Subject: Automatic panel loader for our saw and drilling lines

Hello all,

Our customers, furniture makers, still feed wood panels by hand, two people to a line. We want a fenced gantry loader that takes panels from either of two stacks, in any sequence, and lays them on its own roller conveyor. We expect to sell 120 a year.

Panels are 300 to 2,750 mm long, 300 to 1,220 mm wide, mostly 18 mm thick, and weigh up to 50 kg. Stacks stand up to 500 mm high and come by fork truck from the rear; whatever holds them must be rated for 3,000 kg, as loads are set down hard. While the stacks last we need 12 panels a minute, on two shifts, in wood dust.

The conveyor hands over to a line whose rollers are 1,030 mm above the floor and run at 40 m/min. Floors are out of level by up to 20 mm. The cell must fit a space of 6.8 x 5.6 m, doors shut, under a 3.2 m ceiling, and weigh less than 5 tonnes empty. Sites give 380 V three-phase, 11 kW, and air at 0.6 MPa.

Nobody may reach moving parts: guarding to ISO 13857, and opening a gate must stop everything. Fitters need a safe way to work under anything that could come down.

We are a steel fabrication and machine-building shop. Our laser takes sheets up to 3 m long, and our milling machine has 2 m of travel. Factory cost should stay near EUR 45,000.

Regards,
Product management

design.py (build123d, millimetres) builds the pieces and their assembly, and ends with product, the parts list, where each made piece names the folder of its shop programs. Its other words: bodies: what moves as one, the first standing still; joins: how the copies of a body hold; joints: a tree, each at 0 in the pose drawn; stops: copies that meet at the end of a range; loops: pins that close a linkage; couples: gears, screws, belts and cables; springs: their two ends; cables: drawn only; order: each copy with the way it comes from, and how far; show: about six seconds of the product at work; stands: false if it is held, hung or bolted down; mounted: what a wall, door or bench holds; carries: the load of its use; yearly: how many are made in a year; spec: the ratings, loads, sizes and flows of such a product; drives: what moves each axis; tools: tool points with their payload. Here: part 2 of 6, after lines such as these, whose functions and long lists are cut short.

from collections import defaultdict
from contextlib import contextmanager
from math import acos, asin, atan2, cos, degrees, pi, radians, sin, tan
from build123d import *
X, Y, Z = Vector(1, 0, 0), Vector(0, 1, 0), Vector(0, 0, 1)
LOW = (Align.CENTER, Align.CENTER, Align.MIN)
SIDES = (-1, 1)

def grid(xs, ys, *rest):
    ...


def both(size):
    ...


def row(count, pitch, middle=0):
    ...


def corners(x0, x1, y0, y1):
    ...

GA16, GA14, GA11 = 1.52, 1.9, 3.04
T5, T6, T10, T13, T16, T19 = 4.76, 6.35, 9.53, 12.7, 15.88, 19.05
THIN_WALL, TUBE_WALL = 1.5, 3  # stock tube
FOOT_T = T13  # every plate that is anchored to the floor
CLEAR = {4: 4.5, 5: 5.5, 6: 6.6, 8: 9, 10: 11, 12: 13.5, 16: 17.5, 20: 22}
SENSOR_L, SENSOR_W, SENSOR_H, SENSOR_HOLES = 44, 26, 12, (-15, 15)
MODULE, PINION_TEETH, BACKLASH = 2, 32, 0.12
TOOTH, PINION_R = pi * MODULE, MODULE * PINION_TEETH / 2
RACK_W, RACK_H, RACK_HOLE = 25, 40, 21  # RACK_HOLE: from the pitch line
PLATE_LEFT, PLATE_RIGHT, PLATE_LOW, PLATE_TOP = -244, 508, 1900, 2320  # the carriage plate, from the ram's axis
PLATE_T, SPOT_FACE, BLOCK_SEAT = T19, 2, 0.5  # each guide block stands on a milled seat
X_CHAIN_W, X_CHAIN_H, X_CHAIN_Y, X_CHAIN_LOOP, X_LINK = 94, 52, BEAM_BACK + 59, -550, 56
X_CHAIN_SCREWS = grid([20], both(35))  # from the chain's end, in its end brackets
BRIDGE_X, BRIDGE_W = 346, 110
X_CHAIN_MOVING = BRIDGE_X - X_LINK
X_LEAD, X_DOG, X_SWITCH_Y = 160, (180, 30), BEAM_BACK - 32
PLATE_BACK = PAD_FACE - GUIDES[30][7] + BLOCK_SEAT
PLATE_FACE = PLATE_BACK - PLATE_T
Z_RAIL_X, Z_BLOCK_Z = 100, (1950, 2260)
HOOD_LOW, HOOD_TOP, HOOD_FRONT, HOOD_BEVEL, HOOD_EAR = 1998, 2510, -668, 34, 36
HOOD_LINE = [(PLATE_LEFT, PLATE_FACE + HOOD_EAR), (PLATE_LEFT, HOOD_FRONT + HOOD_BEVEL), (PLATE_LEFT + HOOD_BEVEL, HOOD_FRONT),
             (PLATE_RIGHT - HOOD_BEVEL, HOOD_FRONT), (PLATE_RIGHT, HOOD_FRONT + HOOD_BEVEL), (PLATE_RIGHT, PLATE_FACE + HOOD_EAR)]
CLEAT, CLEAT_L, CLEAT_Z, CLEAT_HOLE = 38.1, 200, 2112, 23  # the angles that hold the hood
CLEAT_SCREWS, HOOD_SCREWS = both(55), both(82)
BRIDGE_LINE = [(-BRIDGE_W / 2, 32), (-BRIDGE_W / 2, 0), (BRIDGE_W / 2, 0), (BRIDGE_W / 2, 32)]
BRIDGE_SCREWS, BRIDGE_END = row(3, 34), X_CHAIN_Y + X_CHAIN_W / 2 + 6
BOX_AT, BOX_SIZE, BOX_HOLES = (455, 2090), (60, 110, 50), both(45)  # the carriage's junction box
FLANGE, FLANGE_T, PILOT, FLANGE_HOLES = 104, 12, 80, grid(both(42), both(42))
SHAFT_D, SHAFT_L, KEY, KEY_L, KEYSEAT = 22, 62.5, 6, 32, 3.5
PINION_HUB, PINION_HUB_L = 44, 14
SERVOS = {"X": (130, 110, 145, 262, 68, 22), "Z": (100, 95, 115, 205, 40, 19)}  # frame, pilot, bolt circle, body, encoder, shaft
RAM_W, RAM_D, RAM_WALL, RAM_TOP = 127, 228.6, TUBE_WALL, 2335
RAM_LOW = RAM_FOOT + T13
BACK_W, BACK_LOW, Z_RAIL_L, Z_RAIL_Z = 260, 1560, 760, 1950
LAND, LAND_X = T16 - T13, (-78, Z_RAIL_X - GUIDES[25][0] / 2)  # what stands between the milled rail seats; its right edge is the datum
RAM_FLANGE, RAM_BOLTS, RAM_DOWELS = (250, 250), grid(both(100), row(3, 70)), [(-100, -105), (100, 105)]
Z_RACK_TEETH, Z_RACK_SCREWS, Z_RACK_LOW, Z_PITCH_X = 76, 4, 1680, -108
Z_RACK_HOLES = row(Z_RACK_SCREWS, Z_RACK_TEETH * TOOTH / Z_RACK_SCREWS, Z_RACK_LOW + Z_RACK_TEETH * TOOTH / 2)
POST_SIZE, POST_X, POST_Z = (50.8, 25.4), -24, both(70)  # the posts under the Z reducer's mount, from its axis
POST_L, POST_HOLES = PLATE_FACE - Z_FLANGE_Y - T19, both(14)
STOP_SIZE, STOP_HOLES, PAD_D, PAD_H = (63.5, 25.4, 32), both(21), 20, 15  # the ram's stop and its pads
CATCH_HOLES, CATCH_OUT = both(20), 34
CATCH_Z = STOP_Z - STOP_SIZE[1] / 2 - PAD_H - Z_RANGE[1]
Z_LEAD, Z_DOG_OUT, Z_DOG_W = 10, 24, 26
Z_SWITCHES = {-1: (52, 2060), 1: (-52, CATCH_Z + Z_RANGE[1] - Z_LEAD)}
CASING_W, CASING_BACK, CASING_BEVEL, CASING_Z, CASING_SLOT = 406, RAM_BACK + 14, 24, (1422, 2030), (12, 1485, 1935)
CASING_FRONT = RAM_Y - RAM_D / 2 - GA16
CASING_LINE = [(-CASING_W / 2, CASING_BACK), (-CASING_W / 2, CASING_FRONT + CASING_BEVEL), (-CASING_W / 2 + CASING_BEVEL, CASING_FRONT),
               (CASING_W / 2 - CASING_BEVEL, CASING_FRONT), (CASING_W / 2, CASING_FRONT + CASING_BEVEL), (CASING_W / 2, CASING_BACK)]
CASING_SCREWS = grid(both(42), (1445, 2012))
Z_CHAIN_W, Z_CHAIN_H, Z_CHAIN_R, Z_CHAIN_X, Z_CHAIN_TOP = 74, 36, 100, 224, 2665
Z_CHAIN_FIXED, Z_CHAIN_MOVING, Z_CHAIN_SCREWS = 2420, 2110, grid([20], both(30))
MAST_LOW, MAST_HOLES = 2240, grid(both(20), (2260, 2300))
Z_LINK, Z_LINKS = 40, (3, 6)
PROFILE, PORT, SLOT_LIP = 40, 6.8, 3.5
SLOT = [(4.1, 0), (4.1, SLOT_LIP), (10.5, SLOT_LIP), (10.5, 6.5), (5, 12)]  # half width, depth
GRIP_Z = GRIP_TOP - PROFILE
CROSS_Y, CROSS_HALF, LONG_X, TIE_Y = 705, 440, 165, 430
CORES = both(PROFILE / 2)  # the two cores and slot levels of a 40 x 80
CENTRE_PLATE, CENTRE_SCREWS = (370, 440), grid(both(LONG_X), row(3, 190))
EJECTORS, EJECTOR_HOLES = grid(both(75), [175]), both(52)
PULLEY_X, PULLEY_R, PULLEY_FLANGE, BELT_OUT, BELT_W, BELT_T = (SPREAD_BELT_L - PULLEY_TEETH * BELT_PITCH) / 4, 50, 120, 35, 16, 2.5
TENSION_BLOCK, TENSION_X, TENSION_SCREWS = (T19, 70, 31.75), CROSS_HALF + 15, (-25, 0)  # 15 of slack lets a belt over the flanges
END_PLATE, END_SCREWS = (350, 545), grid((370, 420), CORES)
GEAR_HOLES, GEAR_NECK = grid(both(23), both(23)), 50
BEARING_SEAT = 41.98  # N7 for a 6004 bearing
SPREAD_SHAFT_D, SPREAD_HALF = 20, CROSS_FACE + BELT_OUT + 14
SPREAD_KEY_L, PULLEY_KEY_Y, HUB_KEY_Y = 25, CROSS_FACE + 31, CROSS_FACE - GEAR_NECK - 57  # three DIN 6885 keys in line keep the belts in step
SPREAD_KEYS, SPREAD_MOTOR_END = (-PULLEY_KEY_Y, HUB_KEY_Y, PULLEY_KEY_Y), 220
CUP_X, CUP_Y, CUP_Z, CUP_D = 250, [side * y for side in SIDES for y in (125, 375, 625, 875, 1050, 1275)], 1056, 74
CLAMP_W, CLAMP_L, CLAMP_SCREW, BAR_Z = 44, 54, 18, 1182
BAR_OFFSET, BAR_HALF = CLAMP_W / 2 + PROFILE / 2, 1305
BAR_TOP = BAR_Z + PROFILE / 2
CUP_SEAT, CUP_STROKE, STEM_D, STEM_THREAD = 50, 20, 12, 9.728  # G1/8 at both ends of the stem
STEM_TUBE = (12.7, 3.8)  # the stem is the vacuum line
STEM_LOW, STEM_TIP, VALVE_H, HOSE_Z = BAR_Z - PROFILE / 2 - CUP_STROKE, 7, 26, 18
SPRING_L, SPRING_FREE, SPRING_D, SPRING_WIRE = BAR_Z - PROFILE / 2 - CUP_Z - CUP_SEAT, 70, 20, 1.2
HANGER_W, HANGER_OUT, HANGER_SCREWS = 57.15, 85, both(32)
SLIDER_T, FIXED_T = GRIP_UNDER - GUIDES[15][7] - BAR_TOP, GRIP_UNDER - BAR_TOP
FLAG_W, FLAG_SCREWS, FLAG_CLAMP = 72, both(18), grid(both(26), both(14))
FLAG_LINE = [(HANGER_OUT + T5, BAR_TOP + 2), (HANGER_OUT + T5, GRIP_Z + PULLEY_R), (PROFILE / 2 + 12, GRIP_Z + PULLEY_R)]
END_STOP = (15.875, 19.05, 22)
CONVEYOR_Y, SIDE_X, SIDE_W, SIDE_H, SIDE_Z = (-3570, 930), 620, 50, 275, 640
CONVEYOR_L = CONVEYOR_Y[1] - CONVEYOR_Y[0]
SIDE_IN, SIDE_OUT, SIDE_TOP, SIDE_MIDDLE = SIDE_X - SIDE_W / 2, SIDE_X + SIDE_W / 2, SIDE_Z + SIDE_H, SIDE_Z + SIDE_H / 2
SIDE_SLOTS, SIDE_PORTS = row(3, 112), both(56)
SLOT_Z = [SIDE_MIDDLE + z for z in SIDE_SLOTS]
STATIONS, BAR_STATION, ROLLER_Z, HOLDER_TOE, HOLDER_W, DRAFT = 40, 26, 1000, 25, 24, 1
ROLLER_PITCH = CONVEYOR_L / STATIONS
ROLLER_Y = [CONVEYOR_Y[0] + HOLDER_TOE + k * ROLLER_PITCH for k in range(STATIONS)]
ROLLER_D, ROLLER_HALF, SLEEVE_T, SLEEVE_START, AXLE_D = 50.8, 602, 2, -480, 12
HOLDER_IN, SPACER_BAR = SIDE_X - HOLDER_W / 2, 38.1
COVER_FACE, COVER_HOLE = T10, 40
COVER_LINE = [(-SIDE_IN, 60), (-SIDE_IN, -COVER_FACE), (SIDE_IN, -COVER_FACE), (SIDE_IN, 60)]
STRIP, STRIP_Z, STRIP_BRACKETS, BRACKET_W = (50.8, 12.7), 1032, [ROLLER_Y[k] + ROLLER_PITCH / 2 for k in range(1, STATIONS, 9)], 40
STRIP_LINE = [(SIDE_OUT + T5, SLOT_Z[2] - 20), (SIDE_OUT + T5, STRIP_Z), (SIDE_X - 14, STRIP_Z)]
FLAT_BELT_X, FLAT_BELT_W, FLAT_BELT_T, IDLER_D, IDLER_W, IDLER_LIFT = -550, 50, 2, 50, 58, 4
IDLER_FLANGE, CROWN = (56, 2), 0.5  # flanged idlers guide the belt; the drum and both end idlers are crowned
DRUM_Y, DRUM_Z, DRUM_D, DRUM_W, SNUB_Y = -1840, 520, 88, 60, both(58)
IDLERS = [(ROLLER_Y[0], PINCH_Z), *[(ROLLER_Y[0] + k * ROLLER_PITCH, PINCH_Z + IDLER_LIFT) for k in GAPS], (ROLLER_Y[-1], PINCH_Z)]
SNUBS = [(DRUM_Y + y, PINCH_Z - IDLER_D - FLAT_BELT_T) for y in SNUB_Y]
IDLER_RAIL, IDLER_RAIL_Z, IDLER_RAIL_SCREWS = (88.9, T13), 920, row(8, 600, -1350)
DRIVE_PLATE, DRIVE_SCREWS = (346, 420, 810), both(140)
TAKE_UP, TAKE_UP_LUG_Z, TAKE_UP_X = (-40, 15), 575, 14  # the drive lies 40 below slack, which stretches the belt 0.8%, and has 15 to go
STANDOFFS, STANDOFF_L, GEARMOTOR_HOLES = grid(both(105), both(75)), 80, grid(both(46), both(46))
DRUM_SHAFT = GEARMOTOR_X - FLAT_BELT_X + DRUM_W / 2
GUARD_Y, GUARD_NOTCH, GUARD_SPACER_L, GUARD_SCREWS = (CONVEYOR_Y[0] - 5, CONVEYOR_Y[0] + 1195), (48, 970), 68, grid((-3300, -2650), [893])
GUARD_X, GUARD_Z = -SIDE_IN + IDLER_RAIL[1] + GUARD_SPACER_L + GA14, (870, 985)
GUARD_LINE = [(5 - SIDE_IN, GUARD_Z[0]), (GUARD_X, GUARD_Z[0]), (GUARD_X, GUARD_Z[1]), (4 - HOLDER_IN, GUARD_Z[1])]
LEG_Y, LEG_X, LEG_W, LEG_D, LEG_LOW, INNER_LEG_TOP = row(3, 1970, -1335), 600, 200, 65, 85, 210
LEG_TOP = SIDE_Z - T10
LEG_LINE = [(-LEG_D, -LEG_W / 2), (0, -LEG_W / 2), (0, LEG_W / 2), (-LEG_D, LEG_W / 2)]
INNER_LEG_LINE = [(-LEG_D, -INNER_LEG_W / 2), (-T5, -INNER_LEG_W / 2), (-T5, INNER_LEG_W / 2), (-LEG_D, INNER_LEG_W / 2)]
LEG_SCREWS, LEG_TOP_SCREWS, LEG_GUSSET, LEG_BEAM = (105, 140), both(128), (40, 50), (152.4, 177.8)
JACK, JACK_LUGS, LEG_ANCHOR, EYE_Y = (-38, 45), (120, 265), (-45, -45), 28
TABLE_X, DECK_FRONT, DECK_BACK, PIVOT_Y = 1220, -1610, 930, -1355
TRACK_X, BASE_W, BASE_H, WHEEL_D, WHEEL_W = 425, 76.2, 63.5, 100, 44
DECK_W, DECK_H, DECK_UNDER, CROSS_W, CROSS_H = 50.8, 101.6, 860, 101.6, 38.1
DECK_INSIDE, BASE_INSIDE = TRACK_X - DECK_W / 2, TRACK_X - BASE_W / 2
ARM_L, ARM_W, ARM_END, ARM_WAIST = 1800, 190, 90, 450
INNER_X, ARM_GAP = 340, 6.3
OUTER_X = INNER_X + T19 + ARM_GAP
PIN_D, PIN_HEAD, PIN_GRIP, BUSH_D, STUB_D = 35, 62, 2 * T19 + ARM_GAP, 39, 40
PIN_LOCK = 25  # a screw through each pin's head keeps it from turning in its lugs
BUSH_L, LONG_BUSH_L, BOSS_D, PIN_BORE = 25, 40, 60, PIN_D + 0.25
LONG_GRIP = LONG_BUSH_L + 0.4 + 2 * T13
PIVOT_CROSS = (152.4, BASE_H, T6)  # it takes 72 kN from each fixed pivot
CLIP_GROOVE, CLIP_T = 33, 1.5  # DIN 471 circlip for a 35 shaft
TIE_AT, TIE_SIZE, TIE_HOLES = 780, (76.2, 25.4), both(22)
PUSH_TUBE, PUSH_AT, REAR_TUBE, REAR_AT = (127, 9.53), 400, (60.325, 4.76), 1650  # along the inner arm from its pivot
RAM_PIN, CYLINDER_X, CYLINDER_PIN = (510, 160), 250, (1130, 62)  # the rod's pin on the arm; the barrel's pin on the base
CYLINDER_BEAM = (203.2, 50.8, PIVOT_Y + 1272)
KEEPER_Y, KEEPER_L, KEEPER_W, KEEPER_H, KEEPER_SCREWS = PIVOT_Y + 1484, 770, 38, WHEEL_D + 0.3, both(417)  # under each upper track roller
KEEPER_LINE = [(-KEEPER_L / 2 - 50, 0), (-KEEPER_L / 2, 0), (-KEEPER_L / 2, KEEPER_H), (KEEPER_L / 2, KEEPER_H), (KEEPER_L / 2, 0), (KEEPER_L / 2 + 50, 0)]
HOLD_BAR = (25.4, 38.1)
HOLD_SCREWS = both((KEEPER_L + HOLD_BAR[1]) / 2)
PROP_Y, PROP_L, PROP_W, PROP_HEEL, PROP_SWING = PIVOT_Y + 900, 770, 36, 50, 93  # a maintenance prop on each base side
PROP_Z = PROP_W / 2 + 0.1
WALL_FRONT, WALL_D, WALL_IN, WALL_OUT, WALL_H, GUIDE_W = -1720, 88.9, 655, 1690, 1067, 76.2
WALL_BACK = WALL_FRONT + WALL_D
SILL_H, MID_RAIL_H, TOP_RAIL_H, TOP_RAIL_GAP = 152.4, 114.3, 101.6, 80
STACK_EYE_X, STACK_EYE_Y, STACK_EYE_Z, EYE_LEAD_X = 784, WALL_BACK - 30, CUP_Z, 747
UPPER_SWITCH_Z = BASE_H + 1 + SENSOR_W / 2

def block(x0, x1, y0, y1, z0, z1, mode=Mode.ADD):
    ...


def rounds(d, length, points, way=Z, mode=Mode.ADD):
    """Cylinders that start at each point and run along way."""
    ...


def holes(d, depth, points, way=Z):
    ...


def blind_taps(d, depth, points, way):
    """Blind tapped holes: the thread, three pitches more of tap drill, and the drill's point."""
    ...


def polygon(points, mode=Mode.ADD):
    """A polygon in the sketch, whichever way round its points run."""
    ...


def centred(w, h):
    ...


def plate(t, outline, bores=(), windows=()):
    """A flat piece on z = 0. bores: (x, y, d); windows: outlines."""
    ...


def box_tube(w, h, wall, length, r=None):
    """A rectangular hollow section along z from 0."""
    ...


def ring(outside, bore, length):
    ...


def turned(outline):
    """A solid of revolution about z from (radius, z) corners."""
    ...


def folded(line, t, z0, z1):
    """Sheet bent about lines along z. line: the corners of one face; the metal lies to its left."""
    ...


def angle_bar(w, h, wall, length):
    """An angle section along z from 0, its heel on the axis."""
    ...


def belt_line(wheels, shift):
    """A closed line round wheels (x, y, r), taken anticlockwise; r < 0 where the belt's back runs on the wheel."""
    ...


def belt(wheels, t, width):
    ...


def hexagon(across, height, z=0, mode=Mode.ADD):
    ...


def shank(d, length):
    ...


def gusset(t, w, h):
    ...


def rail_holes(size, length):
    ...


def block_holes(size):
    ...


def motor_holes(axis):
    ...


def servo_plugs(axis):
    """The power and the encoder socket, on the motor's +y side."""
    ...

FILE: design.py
def make_servo(axis):
    frame, pilot, circle, length, encoder, d = SERVOS[axis]
    with BuildPart() as part:
        block(*both(frame / 2), *both(frame / 2), 0, 12)
        chamfer(part.edges().filter_by(Axis.Z), 3)
        with BuildSketch():
            RegularPolygon(circle / 2 - 10, 8, major_radius=False, rotation=22.5)
        extrude(amount=length)
        rounds(0.76 * frame, encoder, [(0, 0, length)])
        fillet(part.edges().group_by(Axis.Z)[-1], 6)
        rounds(pilot, 4, [(0, 0, 0)], -Z)
        for socket, size in zip(servo_plugs(axis), (28, 20)):
            rounds(size, 30, [socket], -Y)
        holes(CLEAR[8], 12, [(x, y, 0) for x, y in motor_holes(axis)])
        holes(d + 0.1, 24, [(0, 0, -4)])
        holes(0.55 * frame + 1, length - 50, [(0, 0, 20)])
    return part.part


def make_servo_rotor(axis):
    frame, _, _, length, _, d = SERVOS[axis]
    with BuildPart() as part:
        rounds(d, 76, [(0, 0, -55)])
        rounds(0.55 * frame, length - 50.2, [(0, 0, 20.1)])
        block(0, d / 2 + 2.5, *both(KEY / 2), -52, -12)
    return part.part


def make_key():
    return plate(KEY_L - 0.1, centred(KEY, KEY - 0.02))


def make_pinion():
    """Hub first, then the teeth; a tooth and the keyway point to +x."""
    base, root, tip = PINION_R * cos(radians(20)), PINION_R - 1.25 * MODULE, PINION_R + MODULE
    involute = lambda r: tan(acos(base / r)) - acos(base / r)
    half = lambda r: (TOOTH / 2 - BACKLASH) / (2 * PINION_R) + involute(PINION_R) - involute(max(r, base))
    polar = lambda r, turn: (r * cos(turn), r * sin(turn))
    radii, pitch = (root, base + 0.3, PINION_R - 0.5, PINION_R + 0.8, tip), 2 * pi / PINION_TEETH
    with BuildPart() as part:
        with BuildSketch(Plane.XY.offset(PINION_HUB_L)):
            with BuildLine():
                for k in range(PINION_TEETH):
                    rising, falling = ([polar(r, k * pitch + way * half(r)) for r in radii] for way in SIDES)
                    Spline(*rising)
                    Line(rising[-1], falling[-1])
                    Spline(*falling[::-1])
                    Line(falling[0], polar(root, (k + 1) * pitch - half(root)))
            make_face()
        extrude(amount=RACK_W)
        rounds(PINION_HUB, PINION_HUB_L, [(0, 0, 0)])
        holes(SHAFT_D + 0.02, PINION_HUB_L + RACK_W, [(0, 0, 0)])
        block(0, SHAFT_D / 2 + 2.8, *both(KEY / 2), 0, PINION_HUB_L + RACK_W, Mode.SUBTRACT)
        holes(6, PINION_HUB / 2, [(0, 0, 8)], X)
    return part.part


def make_reducer_mount():
    bores = [(0, 0, PILOT)] + [(x, y, 6) for x, y in FLANGE_HOLES] + [(POST_X + x, y, CLEAR[8]) for x, y in grid(POST_HOLES, POST_Z)]
    edge, high = FLANGE / 2 + 2, POST_Z[1] + 16
    return plate(T19, [(-edge, -high), (10, -high), (edge, -edge), (edge, edge), (10, high), (-edge, high)], bores)


def make_mount_post():
    return plate(POST_L, centred(*POST_SIZE), grid(POST_HOLES, [0], CLEAR[8]))


def make_ram_stop():
    w, h, out = STOP_SIZE
    with BuildPart() as part:
        add(plate(out, centred(w, h), grid(STOP_HOLES, [0], CLEAR[8])))
        holes(14, 9, grid(STOP_HOLES, [0], out - 9))
        holes(6, h, [(0, -h / 2, out - 12)], Y)
    return part.part


def make_stop_pad():
    return turned([*shank(6, 10), (PAD_D / 2, 0), (PAD_D / 2, PAD_H - 2), (PAD_D / 2 - 2, PAD_H), (0, PAD_H)])


def make_ram_box():
    with BuildPart() as part:
        add(box_tube(RAM_W, RAM_D, RAM_WALL, RAM_TOP - RAM_LOW))
        holes(6, RAM_WALL, [(x, -RAM_D / 2, z - RAM_LOW) for x, z in CASING_SCREWS], Y)
    return part.part


def make_ram_back():
    """x from the ram's axis, y is the height, z = 0 the face that carries the rails."""
    bores = grid(both(Z_RAIL_X), [Z_RAIL_Z + z for z in rail_holes(25, Z_RAIL_L)], 6) + grid([Z_PITCH_X + RACK_HOLE], Z_RACK_HOLES, 8)
    with BuildPart() as part:
        with Locations((0, 0, -LAND)):
            add(plate(T16, corners(*both(BACK_W / 2), BACK_LOW, RAM_TOP), bores, [corners(*both(40), BACK_LOW + 50, CATCH_Z - 70), corners(*both(30), CATCH_Z + 50, RAM_TOP - 70)]))
        for side, shoulder in zip(SIDES, LAND_X):
            block(shoulder, side * BACK_W / 2, BACK_LOW, RAM_TOP, -LAND, 0, Mode.SUBTRACT)
        blind_taps(6, 14, [(x, RAM_TOP, T13 / 2) for x in CATCH_HOLES], -Y)
    return part.part


def make_ram_flange():
    return plate(T13, centred(*RAM_FLANGE), [(x, y, CLEAR[10]) for x, y in RAM_BOLTS] + [(x, y, 8) for x, y in RAM_DOWELS] + [(0, 0, 60)])


def make_lower_catch():
    """It meets the lower pad at the top of the stroke; its wing is the dog for the upper switch."""
    wing = Z_SWITCHES[1][0] - Z_DOG_W / 2
    return plate(T19, [(wing, LAND), (16, LAND), (16, CATCH_OUT - 2), (-16, CATCH_OUT - 2), (-16, Z_DOG_OUT), (wing, Z_DOG_OUT)])


def make_ram_dog():
    return plate(T19, corners(*both(Z_DOG_W / 2), LAND, Z_DOG_OUT))


def make_upper_catch():
    return plate(T13, corners(*both(34), -T13 - 6, CATCH_OUT - 2), grid(CATCH_HOLES, [-T13 / 2], CLEAR[6]))


def make_chain_arm():
    """Welded to the ram's side; the Z chain's moving end is screwed to its back."""
    outline = corners(RAM_W / 2, Z_CHAIN_X + Z_CHAIN_W / 2 + 4, -50, 10)
    return plate(T6, outline, [(Z_CHAIN_X + x, -z, 6) for z, x in Z_CHAIN_SCREWS])


def make_chain_mast():
    bores = [(x, z, CLEAR[6]) for x, z in MAST_HOLES] + [(x, Z_CHAIN_FIXED - z, 6) for z, x in Z_CHAIN_SCREWS]
    return plate(T6, corners(*both(Z_CHAIN_W / 2 + 2), MAST_LOW, HOOD_TOP - 20), bores)


def make_ram_casing():
    width, low, high = CASING_SLOT
    with BuildPart() as part:
        add(folded(CASING_LINE, GA16, *CASING_Z))
        with BuildSketch(Plane.XZ.offset(-CASING_FRONT)):
            with Locations((0, (low + high) / 2)):
                SlotOverall(high - low, width, rotation=90)
        extrude(amount=-GA16, mode=Mode.SUBTRACT)
        holes(CLEAR[6], GA16, [(x, CASING_FRONT, z) for x, z in CASING_SCREWS], Y)
    return part.part


def make_hood():
    with BuildPart() as part:
        add(folded(HOOD_LINE, GA16, HOOD_LOW, HOOD_TOP))
        block(PLATE_LEFT, PLATE_RIGHT, PLATE_FACE - 1, PLATE_FACE + HOOD_EAR, HOOD_LOW, PLATE_TOP + 2, Mode.SUBTRACT)
        holes(CLEAR[6], PLATE_RIGHT - PLATE_LEFT, [(PLATE_LEFT, PLATE_FACE - CLEAT_HOLE, CLEAT_Z + z) for z in HOOD_SCREWS], X)
    return part.part


def make_hood_back():
    return plate(GA16, corners(PLATE_LEFT + GA16, PLATE_RIGHT - GA16, PLATE_TOP + 85, HOOD_TOP))


def make_hood_cleat():
    with BuildPart() as part:
        add(angle_bar(CLEAT, CLEAT, T5, CLEAT_L))
        holes(CLEAR[6], T5, [(CLEAT_HOLE, 0, CLEAT_L / 2 + z) for z in CLEAT_SCREWS], Y)
        holes(6, T5, [(0, CLEAT_HOLE, CLEAT_L / 2 + z) for z in HOOD_SCREWS], X)
    return part.part


def make_chain_bridge():
    """Over the beam to the X chain's moving end: y up, z from the carriage plate's back toward the front."""
    far, chain = PLATE_BACK - BRIDGE_END, PLATE_BACK - X_CHAIN_Y
    with BuildPart() as part:
        add(folded(BRIDGE_LINE, GA11, far, PLATE_T))
        block(-BRIDGE_W, -BRIDGE_W / 2 + 3 * GA11, 0, 40, far, chain + X_CHAIN_W / 2 + 6, Mode.SUBTRACT)
        holes(CLEAR[6], GA11, [(x, 0, PLATE_T / 2) for x in BRIDGE_SCREWS], Y)
        holes(CLEAR[6], GA11, [(X_CHAIN_MOVING - BRIDGE_X + dx, 0, chain + dy) for dx, dy in X_CHAIN_SCREWS], Y)
    return part.part


def make_carriage_dog():
    return plate(T5, centred(*X_DOG))


def chain_end(width, height, links, pitch, screws):
    """An energy chain's end bracket, with the links next to it that never bend. It lies on y = 0; the links run to -x."""
    wall, length = 5, links * pitch
    middles = row(links, pitch, -length / 2)
    with BuildPart() as part:
        block(-length, 0, 0, height, *both(width / 2))
        block(-length, 0, wall, height - wall, *both(width / 2 - wall), Mode.SUBTRACT)
        with Locations(*grid(middles, [height / 2], 0)):
            Box(0.45 * pitch, height, width - 2 * wall, mode=Mode.SUBTRACT)
        for side in SIDES:
            holes(0.3 * height, 1, grid(middles, [height / 2], side * width / 2), -Z * side)
        block(0, 34, 0, wall, *both(width / 2))
        holes(CLEAR[6], wall, [(x, 0, z) for x, z in screws], Y)
    return part.part


def make_x_chain_end():
    return chain_end(X_CHAIN_W, X_CHAIN_H, 1, X_LINK, X_CHAIN_SCREWS)


def make_z_chain_fixed_end():
    return chain_end(Z_CHAIN_W, Z_CHAIN_H, Z_LINKS[0], Z_LINK, Z_CHAIN_SCREWS)


def make_z_chain_moving_end():
    return chain_end(Z_CHAIN_W, Z_CHAIN_H, Z_LINKS[1], Z_LINK, Z_CHAIN_SCREWS)


def make_junction_box():
    """A sealed distribution box with M12 sockets on its lid and a fixing lug at each end."""
    w, length, h = BOX_SIZE
    with BuildPart() as part:
        block(*both(w / 2), *both(length / 2 - 20), 0, h)
        fillet(part.edges().filter_by(Axis.Z), 5)
        block(*both(w / 2 - 10), *both(length / 2), 0, 5)
        rounds(14, 8, grid(both(14), both(16), h))
        holes(CLEAR[4], 5, grid([0], BOX_HOLES, 0))
    return part.part


# ---- Gripper


def slot_outline(x, y, dx, dy):
    """A T-slot whose mouth is at (x, y), going in along (dx, dy)."""
    half = [*SLOT, *[(-w, depth) for w, depth in SLOT[::-1]]]
    return [(x + depth * dx - w * dy, y + depth * dy + w * dx) for w, depth in half]


def slotted_profile(cores, length):
    """40 wide in x, with a core at each of cores in y; along z from 0."""
    half, high = PROFILE / 2, cores[-1] + PROFILE / 2
    with BuildPart() as part:
        with BuildSketch():
            RectangleRounded(PROFILE, 2 * high, 3)
            for side in SIDES:
                polygon(slot_outline(0, side * high, 0, -side), Mode.SUBTRACT)
                for y in cores:
                    polygon(slot_outline(side * half, y, -side, 0), Mode.SUBTRACT)
            with Locations(*grid([0], cores)):
                Circle(PORT / 2, mode=Mode.SUBTRACT)
            if len(cores) > 1:
                polygon([(-17, -5), (-16, -6.5), (-5, -13), (5, -13), (16, -6.5), (17, -5), (17, 5), (16, 6.5), (5, 13), (-5, 13), (-16, 6.5), (-17, 5)], Mode.SUBTRACT)
        extrude(amount=length)
    return part.part


def tapped_profile(length, crossings=()):
    """A 40 x 80 whose cores are tapped M8 at both ends, and drilled through at crossings."""
    with BuildPart() as part:
        add(slotted_profile(CORES, length))
        holes(8, 24, grid([0], CORES, 0))
        holes(8, 24, grid([0], CORES, length), -Z)
        if crossings:
            holes(8.1, PROFILE, [(-PROFILE / 2, y, length / 2 + z) for y in CORES for z in crossings], X)
    return part.part


def make_cross_beam():
    crossings = [*both(LONG_X), *sorted({x for x, _ in END_SCREWS})]
    with BuildPart() as part:
        add(slotted_profile(CORES, 2 * CROSS_HALF))
        holes(8.1, PROFILE, [(-PROFILE / 2, y, CROSS_HALF + z) for y in CORES for z in crossings], X)
    return part.part


def make_long_beam():
    return tapped_profile(2 * CROSS_Y - PROFILE, both(TIE_Y))


def make_gripper_tie():
    return tapped_profile(2 * LONG_X - PROFILE)


def make_cup_bar():
    return slotted_profile([0], 2 * BAR_HALF)


def make_t_nut(d):
    """It slides along x; z = 0 is the profile's face."""
    with BuildPart() as part:
        with BuildSketch(Plane.YZ):
            half = [(3.95, -0.8), (3.95, -SLOT_LIP), (9, -SLOT_LIP), (9, -6.4), (6.4, -9)]
            polygon(half + [(-y, z) for y, z in half[::-1]])
        extrude(amount=10, both=True)
        holes(d, 10, [(0, 0, 0)], -Z)
    return part.part


def make_centre_plate():
    bores = [(x, y, 10) for x, y in RAM_BOLTS] + [(x, y, 8) for x, y in RAM_DOWELS] + [(x, y, CLEAR[8]) for x, y in CENTRE_SCREWS]
    bores += [(x + dx, y, 4) for x, y in EJECTORS for dx in EJECTOR_HOLES]
    return plate(T19, centred(*CENTRE_PLATE), bores, [centred(120, 150), corners(-120, 120, -195, -145)])


def end_plate(screw_holes, bores):
    """x along the cross beam, y up from its middle; z = 0 lies on the beam."""
    with BuildPart() as part:
        with BuildSketch():
            polygon(corners(*END_PLATE, *both(PROFILE)))
            chamfer(vertices().group_by(Axis.X)[-1], 14)
        extrude(amount=T16)
        holes(screw_holes, T16, [(x, y, 0) for x, y in END_SCREWS])
        for x, y, d in bores:
            holes(d, T16, [(PULLEY_X + x, y, 0)])
    return part.part


def make_idler_plate():
    """It slides on T-nuts along the cross beam, to tighten the belt."""
    return end_plate(CLEAR[8], [(0, 0, 12), *grid([TENSION_X + TENSION_BLOCK[0] / 2 - PULLEY_X], TENSION_SCREWS, 6)])


def make_tension_block():
    """On the idler plate's back; its jack screw bears on a core of the cross beam's end."""
    w, length, h = TENSION_BLOCK
    with BuildPart() as part:
        block(0, w, *both(length / 2), -h, 0)
        holes(CLEAR[6], h, grid([w / 2], TENSION_SCREWS, -h))
        holes(10, w, [(0, CORES[1], -PROFILE / 2)], X)
    return part.part


def make_bearing_plate():
    """With the seat of a 6004 bearing, open to the outside."""
    with BuildPart() as part:
        add(end_plate(8, [(0, 0, 36), *[(x, y, CLEAR[6]) for x, y in GEAR_HOLES]]))
        holes(BEARING_SEAT, 12, [(PULLEY_X, 0, T16)], -Z)
    return part.part


def make_bearing_inner():
    return ring(27, 20, 12)


def make_bearing_outer():
    return ring(42, 27.1, 12)


def make_spread_shaft():
    """Ground all along, with its keyseats toward +x."""
    with BuildPart() as part:
        Cylinder(SPREAD_SHAFT_D / 2, 2 * SPREAD_HALF, align=LOW)
        with BuildSketch(Plane.YZ.offset(SPREAD_SHAFT_D / 2 - KEYSEAT)):
            with Locations(*grid([0], [SPREAD_HALF + y for y in SPREAD_KEYS])):
                SlotOverall(SPREAD_KEY_L + 0.2, KEY, rotation=90)
        extrude(amount=KEY, mode=Mode.SUBTRACT)
    return part.part


def make_spread_key():
    """Along x, on the floor of its seat."""
    with BuildPart() as part:
        with BuildSketch():
            SlotOverall(SPREAD_KEY_L, KEY - 0.02)
        extrude(amount=KEY)
    return part.part


def belt_pulley(bore, hub):
    """T10, 32 teeth, drawn at its tips, with two flanges; z = 0 is the end plate's outer face."""
    near, far = BELT_OUT - T16 - BELT_W / 2 - 1, BELT_OUT - T16 + BELT_W / 2 + 1
    rim, tip = PULLEY_FLANGE / 2, PULLEY_R
    return turned([(bore / 2, hub), (13.5, hub), (13.5, hub + 1), (18, hub + 1), (18, near - 2), (rim, near - 2), (rim, near), (tip, near), (tip, far), (rim, far), (rim, far + 2), (bore / 2, far + 2)])


def make_drive_pulley():
    with BuildPart() as part:
        add(belt_pulley(SPREAD_SHAFT_D + 0.02, 0))
        block(0, SPREAD_SHAFT_D / 2 + 2.8, *both(KEY / 2), 0, BELT_OUT, Mode.SUBTRACT)
        holes(6, 20, [(0, 0, BELT_OUT - T16)], X)
        holes(7, PULLEY_R, [(20, 0, BELT_OUT - T16)], X)
    return part.part


def make_idler_pulley():
    return belt_pulley(17.1, 4)


def make_idler_pulley_stud():
    end = BELT_OUT - T16 + BELT_W / 2 + 3.1
    with BuildPart() as part:
        add(turned([*shank(12, 15), (12, 0), (12, 3.9), (8.5, 3.9), (8.5, end), (18, end), (18, end + 3), (0, end + 3)]))
        hexagon(8, 6, end - 3, Mode.SUBTRACT)
    return part.part


def make_spread_belt():
    return belt([(x, 0, PULLEY_R) for x in both(PULLEY_X)], BELT_T, BELT_W)


def make_belt_flag():
    """x out from the cross beam's middle, y is the height, z along the beam."""
    with BuildPart() as part:
        add(folded(FLAG_LINE, T5, *both(FLAG_W / 2)))
        holes(CLEAR[6], T5, [(HANGER_OUT, BAR_TOP + SLIDER_T / 2, z) for z in FLAG_SCREWS], X)
        holes(5, T5, [(PROFILE / 2 + BELT_OUT + x, GRIP_Z + PULLEY_R, z) for z, x in FLAG_CLAMP], -Y)
    return part.part


def make_belt_clamp():
    with BuildPart() as part:
        add(plate(8, centred(FLAG_W, 42), [(x, y, CLEAR[5]) for x, y in FLAG_CLAMP]))
        block(*both(FLAG_W), *both(BELT_W / 2 + 0.5), 0, BELT_T, Mode.SUBTRACT)
    return part.part


def make_slider_hanger():
    """Between the guide block and the moving cup bar; y points out toward the belt."""
    with BuildPart() as part:
        block(*both(HANGER_W / 2), -HANGER_SCREWS[1] - 14, HANGER_OUT, 0, SLIDER_T)
        holes(CLEAR[4], SLIDER_T, [(x, y, 0) for x, y in block_holes(15)])
        holes(8, SLIDER_T - 14, [(x, y, 0) for x, y in block_holes(15)])
        holes(CLEAR[6], SLIDER_T, grid([0], HANGER_SCREWS, 0))
        blind_taps(6, 13, grid(FLAG_SCREWS, [HANGER_OUT], SLIDER_T / 2), -Y)
    return part.part


def make_fixed_hanger():
    with BuildPart() as part:
        block(*both(HANGER_W / 2), *both(HANGER_SCREWS[1] + 14), 0, FIXED_T)
        holes(CLEAR[6], FIXED_T, grid(FLAG_SCREWS, [0], 0) + grid([0], HANGER_SCREWS, 0))
        holes(11, FIXED_T - 20, grid(FLAG_SCREWS, [0], 0))
        holes(11, FIXED_T - 20, grid([0], HANGER_SCREWS, FIXED_T), -Z)
    return part.part


def make_end_stop():
    return plate(END_STOP[2], centred(*END_STOP[:2]), [(0, 0, CLEAR[6])])


def make_spread_gearbox():
    """Worm gearbox 030 with a small servo. z along its hollow shaft from the flange; the motor points to +x."""
    with BuildPart() as part:
        block(-38, 38, -58, 38, GEAR_NECK, GEAR_NECK + 58)
        chamfer(part.edges().filter_by(Axis.Z), 5)
        rounds(76, GEAR_NECK, [(0, 0, 0)])
        block(38, 60, -58, -4, GEAR_NECK + 2, GEAR_NECK + 56)
        block(60, SPREAD_MOTOR_END, -52, -10, GEAR_NECK + 12, GEAR_NECK + 54)
        holes(30.1, GEAR_NECK + 58, [(0, 0, 0)])
        holes(44.1, 30.2, [(0, 0, GEAR_NECK + 13.9)])
        holes(6, 14, [(x, y, 0) for x, y in GEAR_HOLES])
    return part.part


def make_spread_hub():
    """The worm wheel's hollow shaft, with a keyway and a set screw collar; z = 0 is the end of the gearbox's neck."""
    with BuildPart() as part:
        add(turned([(10.01, 1), (15, 1), (15, 14), (22, 14), (22, 44), (15, 44), (15, 58.1), (19, 58.1), (19, 72), (10.01, 72)]))
        block(*both(KEY / 2), 0, SPREAD_SHAFT_D / 2 + 2.8, 0, 72, Mode.SUBTRACT)
        holes(6, 20, [(0, 0, 65)], Y)
    return part.part


def make_cup_clamp():
    """A length of its own extrusion: x toward the bar, y up, z along the bar; the tongue sits in the bar's slot."""
    half, high = CLAMP_W / 2, PROFILE / 2
    with BuildPart() as part:
        with BuildSketch():
            polygon([(-half, -high), (half, -high), (half, -3.9), (half + 0.7, -3.9), (half + 0.7, 3.9), (half, 3.9), (half, high), (-half, high)])
            fillet(vertices().group_by(Axis.X)[0], 4)
        extrude(amount=CLAMP_L / 2, both=True)
        holes(16, PROFILE, [(0, -high, 0)], Y)
        holes(CLEAR[6], CLAMP_W + 1, [(-half, 0, CLAMP_SCREW)], X)
        holes(11, 8, [(-half, 0, CLAMP_SCREW)], X)
    return part.part


def make_stem_bush():
    return ring(16.03, STEM_D + 0.02, PROFILE)


def stem_profile():
    r, t, length = STEM_D / 2 - 0.02, STEM_THREAD / 2, BAR_TOP - STEM_LOW
    end = [(t - 0.7, STEM_TIP), (t, STEM_TIP - 0.7), (t, 2), (t - 0.7, 2), (t - 0.7, 0), (r, 0)]
    bore = STEM_TUBE[0] / 2 - STEM_TUBE[1]
    return [(bore, -STEM_TIP), *[(a, -z) for a, z in end], *[(a, length + z) for a, z in end[::-1]], (bore, length + STEM_TIP)]


def make_cup_stem():
    return turned(stem_profile())


def make_cup_spring():
    return ring(SPRING_D, SPRING_D - 2 * SPRING_WIRE, SPRING_L)


def make_suction_cup():
    """Lip, bellows and a long G1/8 fitting, whose shoulder seats the spring and whose end stops on the bush."""
    r, top, t = CUP_D / 2, STEM_LOW - CUP_Z, STEM_THREAD / 2
    return turned([(r - 2, 0), (r, 0), (r - 2, 7), (r - 9, 13), (r - 4, 19), (r - 7, 26), (17, 33), (14, CUP_SEAT - 4), (12, CUP_SEAT), (8, CUP_SEAT), (8, top),
                   (t, top), (t, top - 9), (2.5, top - 9), (2.5, 28), (15, 28), (r - 8, 20), (r - 13, 13)])


def make_cup_valve():
    """A flow valve that shuts when its cup is uncovered, with a tee for 8 mm hose along y."""
    with BuildPart() as part:
        rounds(17, VALVE_H, [(0, 0, 0)])
        rounds(14, 36, [(0, -18, HOSE_Z)], Y)
        holes(8.2, 36, [(0, -18, HOSE_Z)], Y)
        holes(STEM_THREAD, 9, [(0, 0, 0)])
        holes(5, HOSE_Z, [(0, 0, 0)])
    return part.part


def make_hose_plug():
    """It shuts the last tee of a row."""
    return turned([*shank(8.22, 10), (5, 0), (5, 8), (0, 8)])


def make_ejector():
    """Compact ejector with valves, filter and vacuum switch. Air comes in on top; vacuum leaves to +y."""
    with BuildPart() as part:
        block(-60, 60, -16, 16, 0, 5)
        block(-44, 44, -16, 16, 0, 46)
        block(-40, -12, -12, 12, 46, 58)
        rounds(14, 10, [(26, 0, 46)])
        rounds(14, 10, [(0, 16, 24)], Y)
        holes(CLEAR[4], 5, grid(EJECTOR_HOLES, [0], 0))
    return part.part


# ---- Roller conveyor


def make_side_beam():
    """x across, y up from its middle, z along the conveyor."""
    half, high = SIDE_W / 2, SIDE_H / 2
    mirrored = lambda points: points + [(-x, y) for x, y in points[::-1]]
    with BuildPart() as part:
        with BuildSketch():
            RectangleRounded(SIDE_W, SIDE_H, 3)
            polygon(mirrored([(22, -49), (22, -14.5), (10, -7), (10, 7), (22, 14.5), (22, 49)]), Mode.SUBTRACT)
            for side in SIDES:
                polygon(slot_outline(0, side * high, 0, -side), Mode.SUBTRACT)
                polygon(mirrored([(x, side * y) for x, y in ((22, 63), (22, 97.5), (10, 105), (10, 122))]), Mode.SUBTRACT)
                for y in SIDE_SLOTS:
                    polygon(slot_outline(side * half, y, -side, 0), Mode.SUBTRACT)
            with Locations(*grid([0], SIDE_PORTS)):
                Circle(PORT / 2, mode=Mode.SUBTRACT)
        extrude(amount=CONVEYOR_L)
        holes(8, 24, grid([0], SIDE_PORTS, 0))
        holes(8, 24, grid([0], SIDE_PORTS, CONVEYOR_L), -Z)
    return part.part


def make_beam_cap():
    """x outward from the beam's middle, y up from it."""
    half, high = SIDE_W / 2, SIDE_H / 2
    outline = [(-half, -high), (half + 5, -high), (half + 5, high + 10), (HOLDER_W / 2, high + 34), (-HOLDER_W / 2, high + 34), (-half, high + 10)]
    return plate(T10, outline, grid([0], SIDE_PORTS, CLEAR[8]))

def make_end_cover():
    with BuildPart() as part:
        add(folded(COVER_LINE, GA14, SIDE_Z, SIDE_TOP))
        block(-SIDE_IN, -SIDE_IN + 5, -COVER_FACE, 60, IDLER_RAIL_Z - IDLER_RAIL[0] / 2 - 2, SIDE_TOP, Mode.SUBTRACT)
        holes(CLEAR[8], 2 * SIDE_IN, [(-SIDE_IN, COVER_HOLE, z) for z in SLOT_Z[:2]], X)
    return part.part


def make_roller_holder():
    """x along the beam, y up from its top, z along the roller. Its T-foot runs in the slot, and its heel spaces the next holder."""
    up, half, wall = ROLLER_Z - SIDE_TOP, HOLDER_W / 2, 3
    body = lambda inset: [(inset - HOLDER_TOE, inset), (HOLDER_TOE - inset, inset), (15 - inset, 42), (19 - inset, up), (inset - 19, up), (inset - 15, 42)]
    with BuildPart() as part:
        with BuildSketch():
            polygon(body(0))
            polygon(corners(-HOLDER_TOE, ROLLER_PITCH - HOLDER_TOE - 0.1, 0, wall))
            with Locations((0, up)):
                Circle(23)
        extrude(amount=half, taper=DRAFT)
        with BuildSketch(Plane.XY.offset(half)):
            polygon(body(wall))
            with Locations((0, up)):
                Circle(23 - wall)
                Circle(AXLE_D / 2 + wall, mode=Mode.SUBTRACT)
        extrude(amount=wall / 2 - half, taper=DRAFT, mode=Mode.SUBTRACT)
        with BuildSketch():
            polygon(corners(*both(HOLDER_TOE), -6.3, -SLOT_LIP - 0.05))
        extrude(amount=9, taper=DRAFT)
        block(*both(HOLDER_TOE - 1), -4, 1, 0, wall / 2)
        for x in row(3, 22):
            block(x - wall / 2, x + wall / 2, -4, 1, 0, 3.95)
        with Locations((0, up, 0)):
            Cone(AXLE_D / 2 + 0.05, AXLE_D / 2 + 0.05 + half * tan(radians(DRAFT)), half, align=LOW, mode=Mode.SUBTRACT)
        mirror(about=Plane.XY)
    return part.part


def make_roller_shell():
    """A steel tube with a bearing cartridge pressed into each end."""
    r, bore = ROLLER_D / 2, AXLE_D / 2 + 0.05
    end = [(r - THIN_WALL, ROLLER_HALF - 22), (bore, ROLLER_HALF - 22), (bore, ROLLER_HALF + 2), (r - 1, ROLLER_HALF + 2), (r, ROLLER_HALF)]
    return turned(end + [(a, -z) for a, z in end[::-1]])


def make_roller_sleeve():
    return ring(ROLLER_D + 0.1 + 2 * SLEEVE_T, ROLLER_D + 0.1, ROLLER_HALF - SLEEVE_START)


def make_roller_axle():
    """The collars are the bearings' inner rings. Either end pushes in through its ring, against a spring, so that the roller lifts out."""
    r, inner, outer = AXLE_D / 2, ROLLER_HALF + 2.1, HOLDER_IN - 0.1
    end = [(r, inner), (r + 2, inner), (r + 2, outer), (r, outer), (r, outer + HOLDER_W), (r - 1, outer + HOLDER_W + 1), (0, outer + HOLDER_W + 1)]
    return turned(end + [(a, -z) for a, z in end[::-1]])


def make_spacer_bar():
    """It takes one roller's place, and ties the two beams together."""
    with BuildPart() as part:
        block(*both(SPACER_BAR / 2), *both(SPACER_BAR / 2), *both(HOLDER_IN))
        for side in SIDES:
            blind_taps(10, 22, [(0, 0, side * HOLDER_IN)], -Z * side)
    return part.part


def make_idler_rail():
    """x is the place along the conveyor, y the height."""
    bores = [(y, z, 12) for y, z in IDLERS + SNUBS] + grid(IDLER_RAIL_SCREWS, SLOT_Z[2:], CLEAR[8]) + [(y, z, 6) for y, z in GUARD_SCREWS]
    return plate(IDLER_RAIL[1], corners(ROLLER_Y[0] - 20, ROLLER_Y[-1] + 20, *[IDLER_RAIL_Z + z for z in both(IDLER_RAIL[0] / 2)]), bores)


def idler_start():
    return FLAT_BELT_X - IDLER_W / 2 + SIDE_IN - IDLER_RAIL[1]


def make_belt_idler():
    near, far, r, rim, t = idler_start(), idler_start() + IDLER_W, IDLER_D / 2, IDLER_FLANGE[0] / 2, IDLER_FLANGE[1]
    return turned([(8.55, near), (rim, near), (rim, near + t / 2), (r, near + t), (r, far - t), (rim, far - t / 2), (rim, far), (8.55, far)])


def make_end_idler():
    near, far, r = idler_start(), idler_start() + IDLER_W, IDLER_D / 2
    return turned([(8.55, near), (r - CROWN, near), (r, near + IDLER_W / 3), (r, far - IDLER_W / 3), (r - CROWN, far), (8.55, far)])


def make_belt_idler_stud():
    near, far = idler_start() - 0.1, idler_start() + IDLER_W + 0.1
    with BuildPart() as part:
        add(turned([*shank(12, 12), (11, 0), (11, near), (8.5, near), (8.5, far), (11, far), (11, far + 3), (0, far + 3)]))
        hexagon(8, 6, far - 3, Mode.SUBTRACT)
    return part.part


def make_flat_belt():
    pressed = [(y, ROLLER_Z, -ROLLER_D / 2 - FLAT_BELT_T) for k, y in enumerate(ROLLER_Y[1:-1], 1) if k != BAR_STATION]
    upper = sorted(pressed + [(y, z, IDLER_D / 2) for y, z in IDLERS], reverse=True)
    front, rear = ((y, z, -IDLER_D / 2 - FLAT_BELT_T) for y, z in SNUBS)
    return belt([*upper, front, (DRUM_Y, DRUM_Z, DRUM_D / 2), rear], FLAT_BELT_T, FLAT_BELT_W)


def make_drive_plate():
    """Its slots let the drive down to tighten the belt. The origin is on the drum's axis."""
    w, low, high = DRIVE_PLATE
    with BuildPart() as part:
        with BuildSketch():
            polygon(corners(*both(w / 2), low - DRUM_Z, high - DRUM_Z))
            with Locations(*grid(DRIVE_SCREWS, [z - DRUM_Z + sum(TAKE_UP) / 2 for z in SLOT_Z[:2]])):
                SlotCenterToCenter(TAKE_UP[1] - TAKE_UP[0], CLEAR[8] + 0.6, rotation=90, mode=Mode.SUBTRACT)
        extrude(amount=T10)
        holes(10, T10, [(x, y, 0) for x, y in STANDOFFS])
    return part.part


def make_take_up_lug():
    """Its jack screw bears on the side beam's underside; the two screws also square the drum."""
    return plate(T16, corners(0, 30, *both(15)), [(TAKE_UP_X, 0, 10)])


def make_nip_guard():
    """y is the height, z runs toward the outlet."""
    width, floor = GUARD_NOTCH
    with BuildPart() as part:
        add(folded(GUARD_LINE, GA14, -GUARD_Y[1], -GUARD_Y[0]))
        for y in (y for y in ROLLER_Y if y < GUARD_Y[1]):
            block(-SIDE_X, 0, floor, ROLLER_Z, -y - width / 2, -GUARD_Y[0] if y == ROLLER_Y[0] else width / 2 - y, Mode.SUBTRACT)
        holes(CLEAR[6], GA14, [(GUARD_X, z, -y) for y, z in GUARD_SCREWS], -X)
    return part.part


def make_nip_guard_end():
    return plate(GA14, corners(GUARD_LINE[0][0], GUARD_X, *GUARD_Z))


def make_guard_spacer():
    return ring(12.7, 6.7, GUARD_SPACER_L)


def make_motor_plate():
    return plate(T10, centred(250, 190), [(0, 0, 60), *[(x, y, CLEAR[8]) for x, y in GEARMOTOR_HOLES], *[(x, y, CLEAR[10]) for x, y in STANDOFFS]])


def make_standoff():
    return ring(25.4, 12.7, STANDOFF_L)


def make_gearmotor():
    """Flange, gear case, ribbed motor, fan cowl and terminal box; the shaft leaves toward -z."""
    with BuildPart() as part:
        add(turned([(14.05, 0), (80, 0), (80, 18), (62, 18), (62, 34), (85, 46), (85, 165), (76, 175), (76, 385), (88, 385), (88, 440), (74, 455), (0, 455), (0, 150.1), (20.05, 150.1), (20.05, 39.9), (14.05, 39.9)]))
        with Locations((0, 0, 280)), PolarLocations(80, 20):
            Box(14, 4, 200)
        block(70, 135, -50, 50, 215, 315)
        holes(8, 18, [(x, y, 0) for x, y in GEARMOTOR_HOLES])
    return part.part


def make_gearmotor_shaft():
    seat = DRUM_W - DRUM_SHAFT
    with BuildPart() as part:
        add(turned([(0, -DRUM_SHAFT), (SHAFT_D / 2 - 1, -DRUM_SHAFT), (SHAFT_D / 2, 1 - DRUM_SHAFT), (SHAFT_D / 2, seat), (14, seat), (14, 40), (20, 40), (20, 150), (0, 150)]))
        block(SHAFT_D / 2 - KEYSEAT, SHAFT_D, *both(KEY / 2), *[seat - DRUM_W / 2 + z for z in both(KEY_L / 2)], Mode.SUBTRACT)
    return part.part


def drum_profile():
    """Straight over its middle third, and tapered by the crown toward both edges."""
    rim = sleeve_profile(DRUM_D - 2 * CROWN, SHAFT_D + 0.02, DRUM_W, 2)
    return [*rim[:4], (DRUM_D / 2, DRUM_W / 3), (DRUM_D / 2, 2 * DRUM_W / 3), *rim[4:]]


def make_belt_drum():
    with BuildPart() as part:
        add(turned(drum_profile()))
        block(0, SHAFT_D / 2 + 2.8, *both(KEY / 2), 0, DRUM_W, Mode.SUBTRACT)
        holes(6, DRUM_D / 2, [(0, 0, DRUM_W / 2)], X)
        holes(8, DRUM_D / 2, [(26, 0, DRUM_W / 2)], X)
    return part.part


def make_guide_strip():
    return plate(STRIP[1], corners(CONVEYOR_Y[0] + 10, CONVEYOR_Y[1], *both(STRIP[0] / 2)), grid(STRIP_BRACKETS, [0], CLEAR[6]))


def make_strip_bracket():
    with BuildPart() as part:
        add(folded(STRIP_LINE, T5, *both(BRACKET_W / 2)))
        holes(CLEAR[8], T5, [(SIDE_OUT, SLOT_Z[2], 0)], X)
        holes(6, T5, [(SIDE_X, STRIP_Z, 0)], -Y)
    return part.part


def make_leg():
    with BuildPart() as part:
        add(folded(LEG_LINE, T5, LEG_LOW, LEG_TOP))
        holes(CLEAR[8], T5, [(0, 0, z) for z in LEG_SCREWS], -X)
    return part.part


def make_inner_leg():
    with BuildPart() as part:
        add(folded(INNER_LEG_LINE, T5, FOOT_T, INNER_LEG_TOP))
        with BuildSketch(Plane.YZ.offset(-T5)):
            with Locations((0, sum(LEG_SCREWS) / 2)):
                SlotCenterToCenter(LEG_SCREWS[1] - LEG_SCREWS[0] + 100, CLEAR[8], rotation=90)
        extrude(amount=-T5, mode=Mode.SUBTRACT)
    return part.part


def make_leg_top():
    return plate(T10, corners(-LEG_D, SIDE_OUT - LEG_X, *both(LEG_TOP_SCREWS[1] + 17)), grid([SIDE_X - LEG_X], LEG_TOP_SCREWS, CLEAR[8]))


def make_leg_gusset():
    return gusset(T6, *LEG_GUSSET)


def make_leg_beam():
    with BuildPart() as part:
        add(box_tube(*LEG_BEAM, TUBE_WALL, 2 * (LEG_X - T5)))
        holes(4, TUBE_WALL, [(EYE_Y, LEG_BEAM[1] / 2, LEG_X - T5 + z) for z in SENSOR_HOLES], -Y)
    return part.part


def make_leg_foot():
    return plate(FOOT_T, corners(-85, 50, *both(LEG_W / 2 + 10)), [(*LEG_ANCHOR, CLEAR[12])])


def jack_lug(web, bore):
    return plate(T10, corners(JACK[0] - 22, web, JACK[1] - 25, JACK[1] + 25), [(*JACK, bore)])


def make_upper_jack_lug():
    return jack_lug(-T5, 16)


def make_lower_jack_lug():
    return jack_lug(-2 * T5, CLEAR[16])


# ---- Lift tables


def make_base_side():
    return box_tube(BASE_W, BASE_H, T5, DECK_BACK - WALL_BACK)


def make_hold_down_post():
    with BuildPart() as part:
        add(plate(KEEPER_H, centred(*HOLD_BAR)))
        blind_taps(12, 25, [(0, 0, KEEPER_H)], -Z)
    return part.part


def make_hold_down_rail():
    return plate(HOLD_BAR[1], centred(HOLD_BAR[0], KEEPER_L + 2 * HOLD_BAR[1]), grid([0], HOLD_SCREWS, CLEAR[12]))


def make_prop():
    """Along x from its hinge. Swung past upright it stands on its heel, and the deck is let down onto it."""
    r, swing = PROP_W / 2, radians(PROP_SWING)
    heel = (-PROP_Z - PROP_HEEL * cos(swing)) / sin(swing)
    with BuildPart() as part:
        with BuildSketch():
            with BuildLine():
                Polyline((0, -r), (PROP_L, -r), (PROP_L, r), (40, r), (heel + 12, PROP_HEEL), (heel, PROP_HEEL), (-r, 0))
                RadiusArc((-r, 0), (0, -r), -r)
            make_face()
        extrude(amount=T16)
        holes(12.2, T16, [(0, 0, 0)])
    return part.part


def make_prop_lug():
    return plate(T16, corners(*both(PROP_W / 2), -PROP_Z, PROP_W / 2), [(0, 0, 10)])


def make_track_keeper():
    """It keeps the deck from lifting off an upper track roller."""
    with BuildPart() as part:
        add(folded(KEEPER_LINE, T5, *both(KEEPER_W / 2)))
        holes(CLEAR[8], T5, grid(KEEPER_SCREWS, [0], 0), Y)
    return part.part


def make_base_cross():
    return box_tube(CROSS_W, BASE_H, T5, 2 * BASE_INSIDE)


def make_pivot_cross():
    return box_tube(*PIVOT_CROSS, 2 * BASE_INSIDE)


def make_cylinder_beam():
    return box_tube(*CYLINDER_BEAM[:2], T6, 2 * BASE_INSIDE)


def make_switch_cross():
    """A low cross member with the lower travel switch under one outer arm."""
    with BuildPart() as part:
        add(box_tube(CROSS_W, CYLINDER_BEAM[1], T5, 2 * BASE_INSIDE))
        holes(4, T5, [(x, CYLINDER_BEAM[1] / 2, 15) for x in SENSOR_HOLES], -Y)
    return part.part


def sensor_tab(height):
    """The sensor's middle is the origin, and the tab's foot lies height below it."""
    return plate(T6, corners(*both(SENSOR_L / 2 + 1), -height, SENSOR_W / 2), grid(SENSOR_HOLES, [0], 4))


def make_switch_tab():
    return sensor_tab(UPPER_SWITCH_Z - 16)


def make_photocell_tab():
    return sensor_tab(STACK_EYE_Z - WALL_H + TOP_RAIL_H)


def make_anchor_tab():
    return plate(FOOT_T, corners(0, 70, -35, 35), [(42, 0, CLEAR[12])])


def pin_seat(t, x=0, y=0):
    """A pin's bore, and the tapped hole for its locking screw."""
    holes(PIN_BORE, t, [(x, y, 0)])
    holes(6, t, [(x + PIN_LOCK, y, 0)])


def make_pivot_lug():
    """Under the deck. Its pin is the origin; it stands on y = -50."""
    with BuildPart() as part:
        with BuildSketch():
            Circle(40)
            polygon(corners(-40, 40, -WHEEL_D / 2, 0))
        extrude(amount=T10)
        pin_seat(T10)
    return part.part


def make_base_lug():
    """Its foot spreads over the whole flat of the pivot cross."""
    foot = PIVOT_CROSS[0] / 2 - 2 * PIVOT_CROSS[2]
    with BuildPart() as part:
        with BuildSketch():
            Circle(42)
            polygon([(-foot, -WHEEL_D / 2), (foot, -WHEEL_D / 2), (38, 16), (-38, 16)])
        extrude(amount=T13)
        pin_seat(T13)
    return part.part


def make_barrel_lug():
    """It hooks over the cylinder beam's front and top."""
    face, top, low = CYLINDER_BEAM[2] - CYLINDER_BEAM[0] / 2 - PIVOT_Y - CYLINDER_PIN[0], CYLINDER_BEAM[1] - CYLINDER_PIN[1], 8 - CYLINDER_PIN[1]
    with BuildPart() as part:
        with BuildSketch():
            Circle(40)
            polygon([(0, -40), (face, low), (face, top), (face + 170, top), (face + 170, top + 12), (0, 40)])
        extrude(amount=T13)
        pin_seat(T13)
    return part.part


def make_rod_lug():
    """Round the push tube, which is its origin. Its flanks run straight from the collar to the eye."""
    pin, collar, eye = Vector(RAM_PIN[0] - PUSH_AT, RAM_PIN[1]), PUSH_TUBE[0] / 2 + 20, 40
    outline = belt_line([(0, 0, collar), (pin.X, pin.Y, eye)], 0)
    with BuildPart() as part:
        extrude(outline, amount=T13, dir=Z)
        holes(PUSH_TUBE[0] + 0.4, T13, [(0, 0, 0)])
        pin_seat(T13, pin.X, pin.Y)
    return part.part


def scissor_arm(end, middle, bores):
    """Along x: a bush or a boss at -x, a stub axle at +x."""
    half = ARM_L / 2
    with BuildPart() as part:
        with BuildSketch():
            upper = [(-half, ARM_END / 2), (-ARM_WAIST, ARM_W / 2), (ARM_WAIST, ARM_W / 2), (half, ARM_END / 2)]
            polygon(upper + [(x, -y) for x, y in upper[::-1]])
            with Locations(*grid(both(half), [0])):
                Circle(ARM_END / 2)
        extrude(amount=T19)
        for x, d in ((-half, end), (0, middle), (half, STUB_D), *bores):
            holes(d, T19, [(x, 0, 0)])
    return part.part


def make_inner_arm():
    return scissor_arm(BOSS_D + 0.3, PIN_D, [(PIN_LOCK, 6)])


def make_pivot_boss():
    return turned(sleeve_profile(BOSS_D, BUSH_D, LONG_BUSH_L, 1))


def make_outer_arm():
    return scissor_arm(BUSH_D, BUSH_D, [(x + dx, CLEAR[12]) for x in both(TIE_AT) for dx in TIE_HOLES])


def make_push_tube():
    return ring(PUSH_TUBE[0], PUSH_TUBE[0] - 2 * PUSH_TUBE[1], 2 * INNER_X)


def make_rear_tube():
    return ring(REAR_TUBE[0], REAR_TUBE[0] - 2 * REAR_TUBE[1], 2 * INNER_X)


def make_arm_tie():
    with BuildPart() as part:
        block(*both(TIE_SIZE[0] / 2), *both(TIE_SIZE[1] / 2), 0, 2 * OUTER_X)
        blind_taps(12, 24, grid(TIE_HOLES, [0], 0), Z)
        blind_taps(12, 24, grid(TIE_HOLES, [0], 2 * OUTER_X), -Z)
    return part.part


def journal(start, length):
    """A 35 f7 journal from start, with a circlip groove after length."""
    r, end = PIN_D / 2 - 0.025, start + length
    return [(r, start), (r, end), (CLIP_GROOVE / 2, end), (CLIP_GROOVE / 2, end + 1.6), (r, end + 1.6), (r, end + 4.6), (r - 1, end + 5.6), (0, end + 5.6)]


def pin_profile(grip):
    return [(0, -6), (PIN_HEAD / 2 - 1, -6), (PIN_HEAD / 2, -5), (PIN_HEAD / 2, 0), *journal(0, grip + 0.1)]


def headed_pin(grip):
    with BuildPart() as part:
        add(turned(pin_profile(grip)))
        holes(CLEAR[6], 6, [(PIN_LOCK, 0, -6)])
    return part.part


def make_pivot_pin():
    return headed_pin(PIN_GRIP)


def make_long_pin():
    return headed_pin(LONG_GRIP)


def stub_profile(arm_x):
    """z = 0 is the arm's outer face."""
    reach = TRACK_X - WHEEL_W / 2 - 0.1 - arm_x - T19
    return [(0, -15), (STUB_D / 2 - 1, -15), (STUB_D / 2 - 0.02, -14), (STUB_D / 2 - 0.02, 0), (25, 0), (25, reach), *journal(reach, WHEEL_W + 0.2)]


def make_long_stub():
    return turned(stub_profile(INNER_X))


def make_short_stub():
    return turned(stub_profile(OUTER_X))


def sleeve_profile(outside, bore, length, edge):
    a, b = bore / 2, outside / 2
    return [(a, 0.5), (a + 0.5, 0), (b - edge, 0), (b, edge), (b, length - edge), (b - edge, length), (a + 0.5, length), (a, length - 0.5)]


def make_bush(length):
    return turned(sleeve_profile(BUSH_D + 0.05, PIN_D + 0.03, length, 0.5))


def make_track_roller():
    return turned(sleeve_profile(WHEEL_D, BUSH_D, WHEEL_W, 2))


def make_circlip():
    with BuildPart() as part:
        with BuildSketch():
            with Locations((-0.8, 0)):
                Circle(CLIP_GROOVE / 2 + 3.1)
            with Locations((CLIP_GROOVE / 2 + 2, 0)):
                RectangleRounded(8, 14, 2)
            Circle(CLIP_GROOVE / 2, mode=Mode.SUBTRACT)
            polygon(corners(0, PIN_D, -1, 1), Mode.SUBTRACT)
        extrude(amount=CLIP_T)
    return part.part


def cylinder_eye(z):
    rounds(70, LONG_BUSH_L, [(-LONG_BUSH_L / 2, 0, z)], X)
    holes(PIN_D + 0.03, LONG_BUSH_L, [(-LONG_BUSH_L / 2, 0, z)], X)
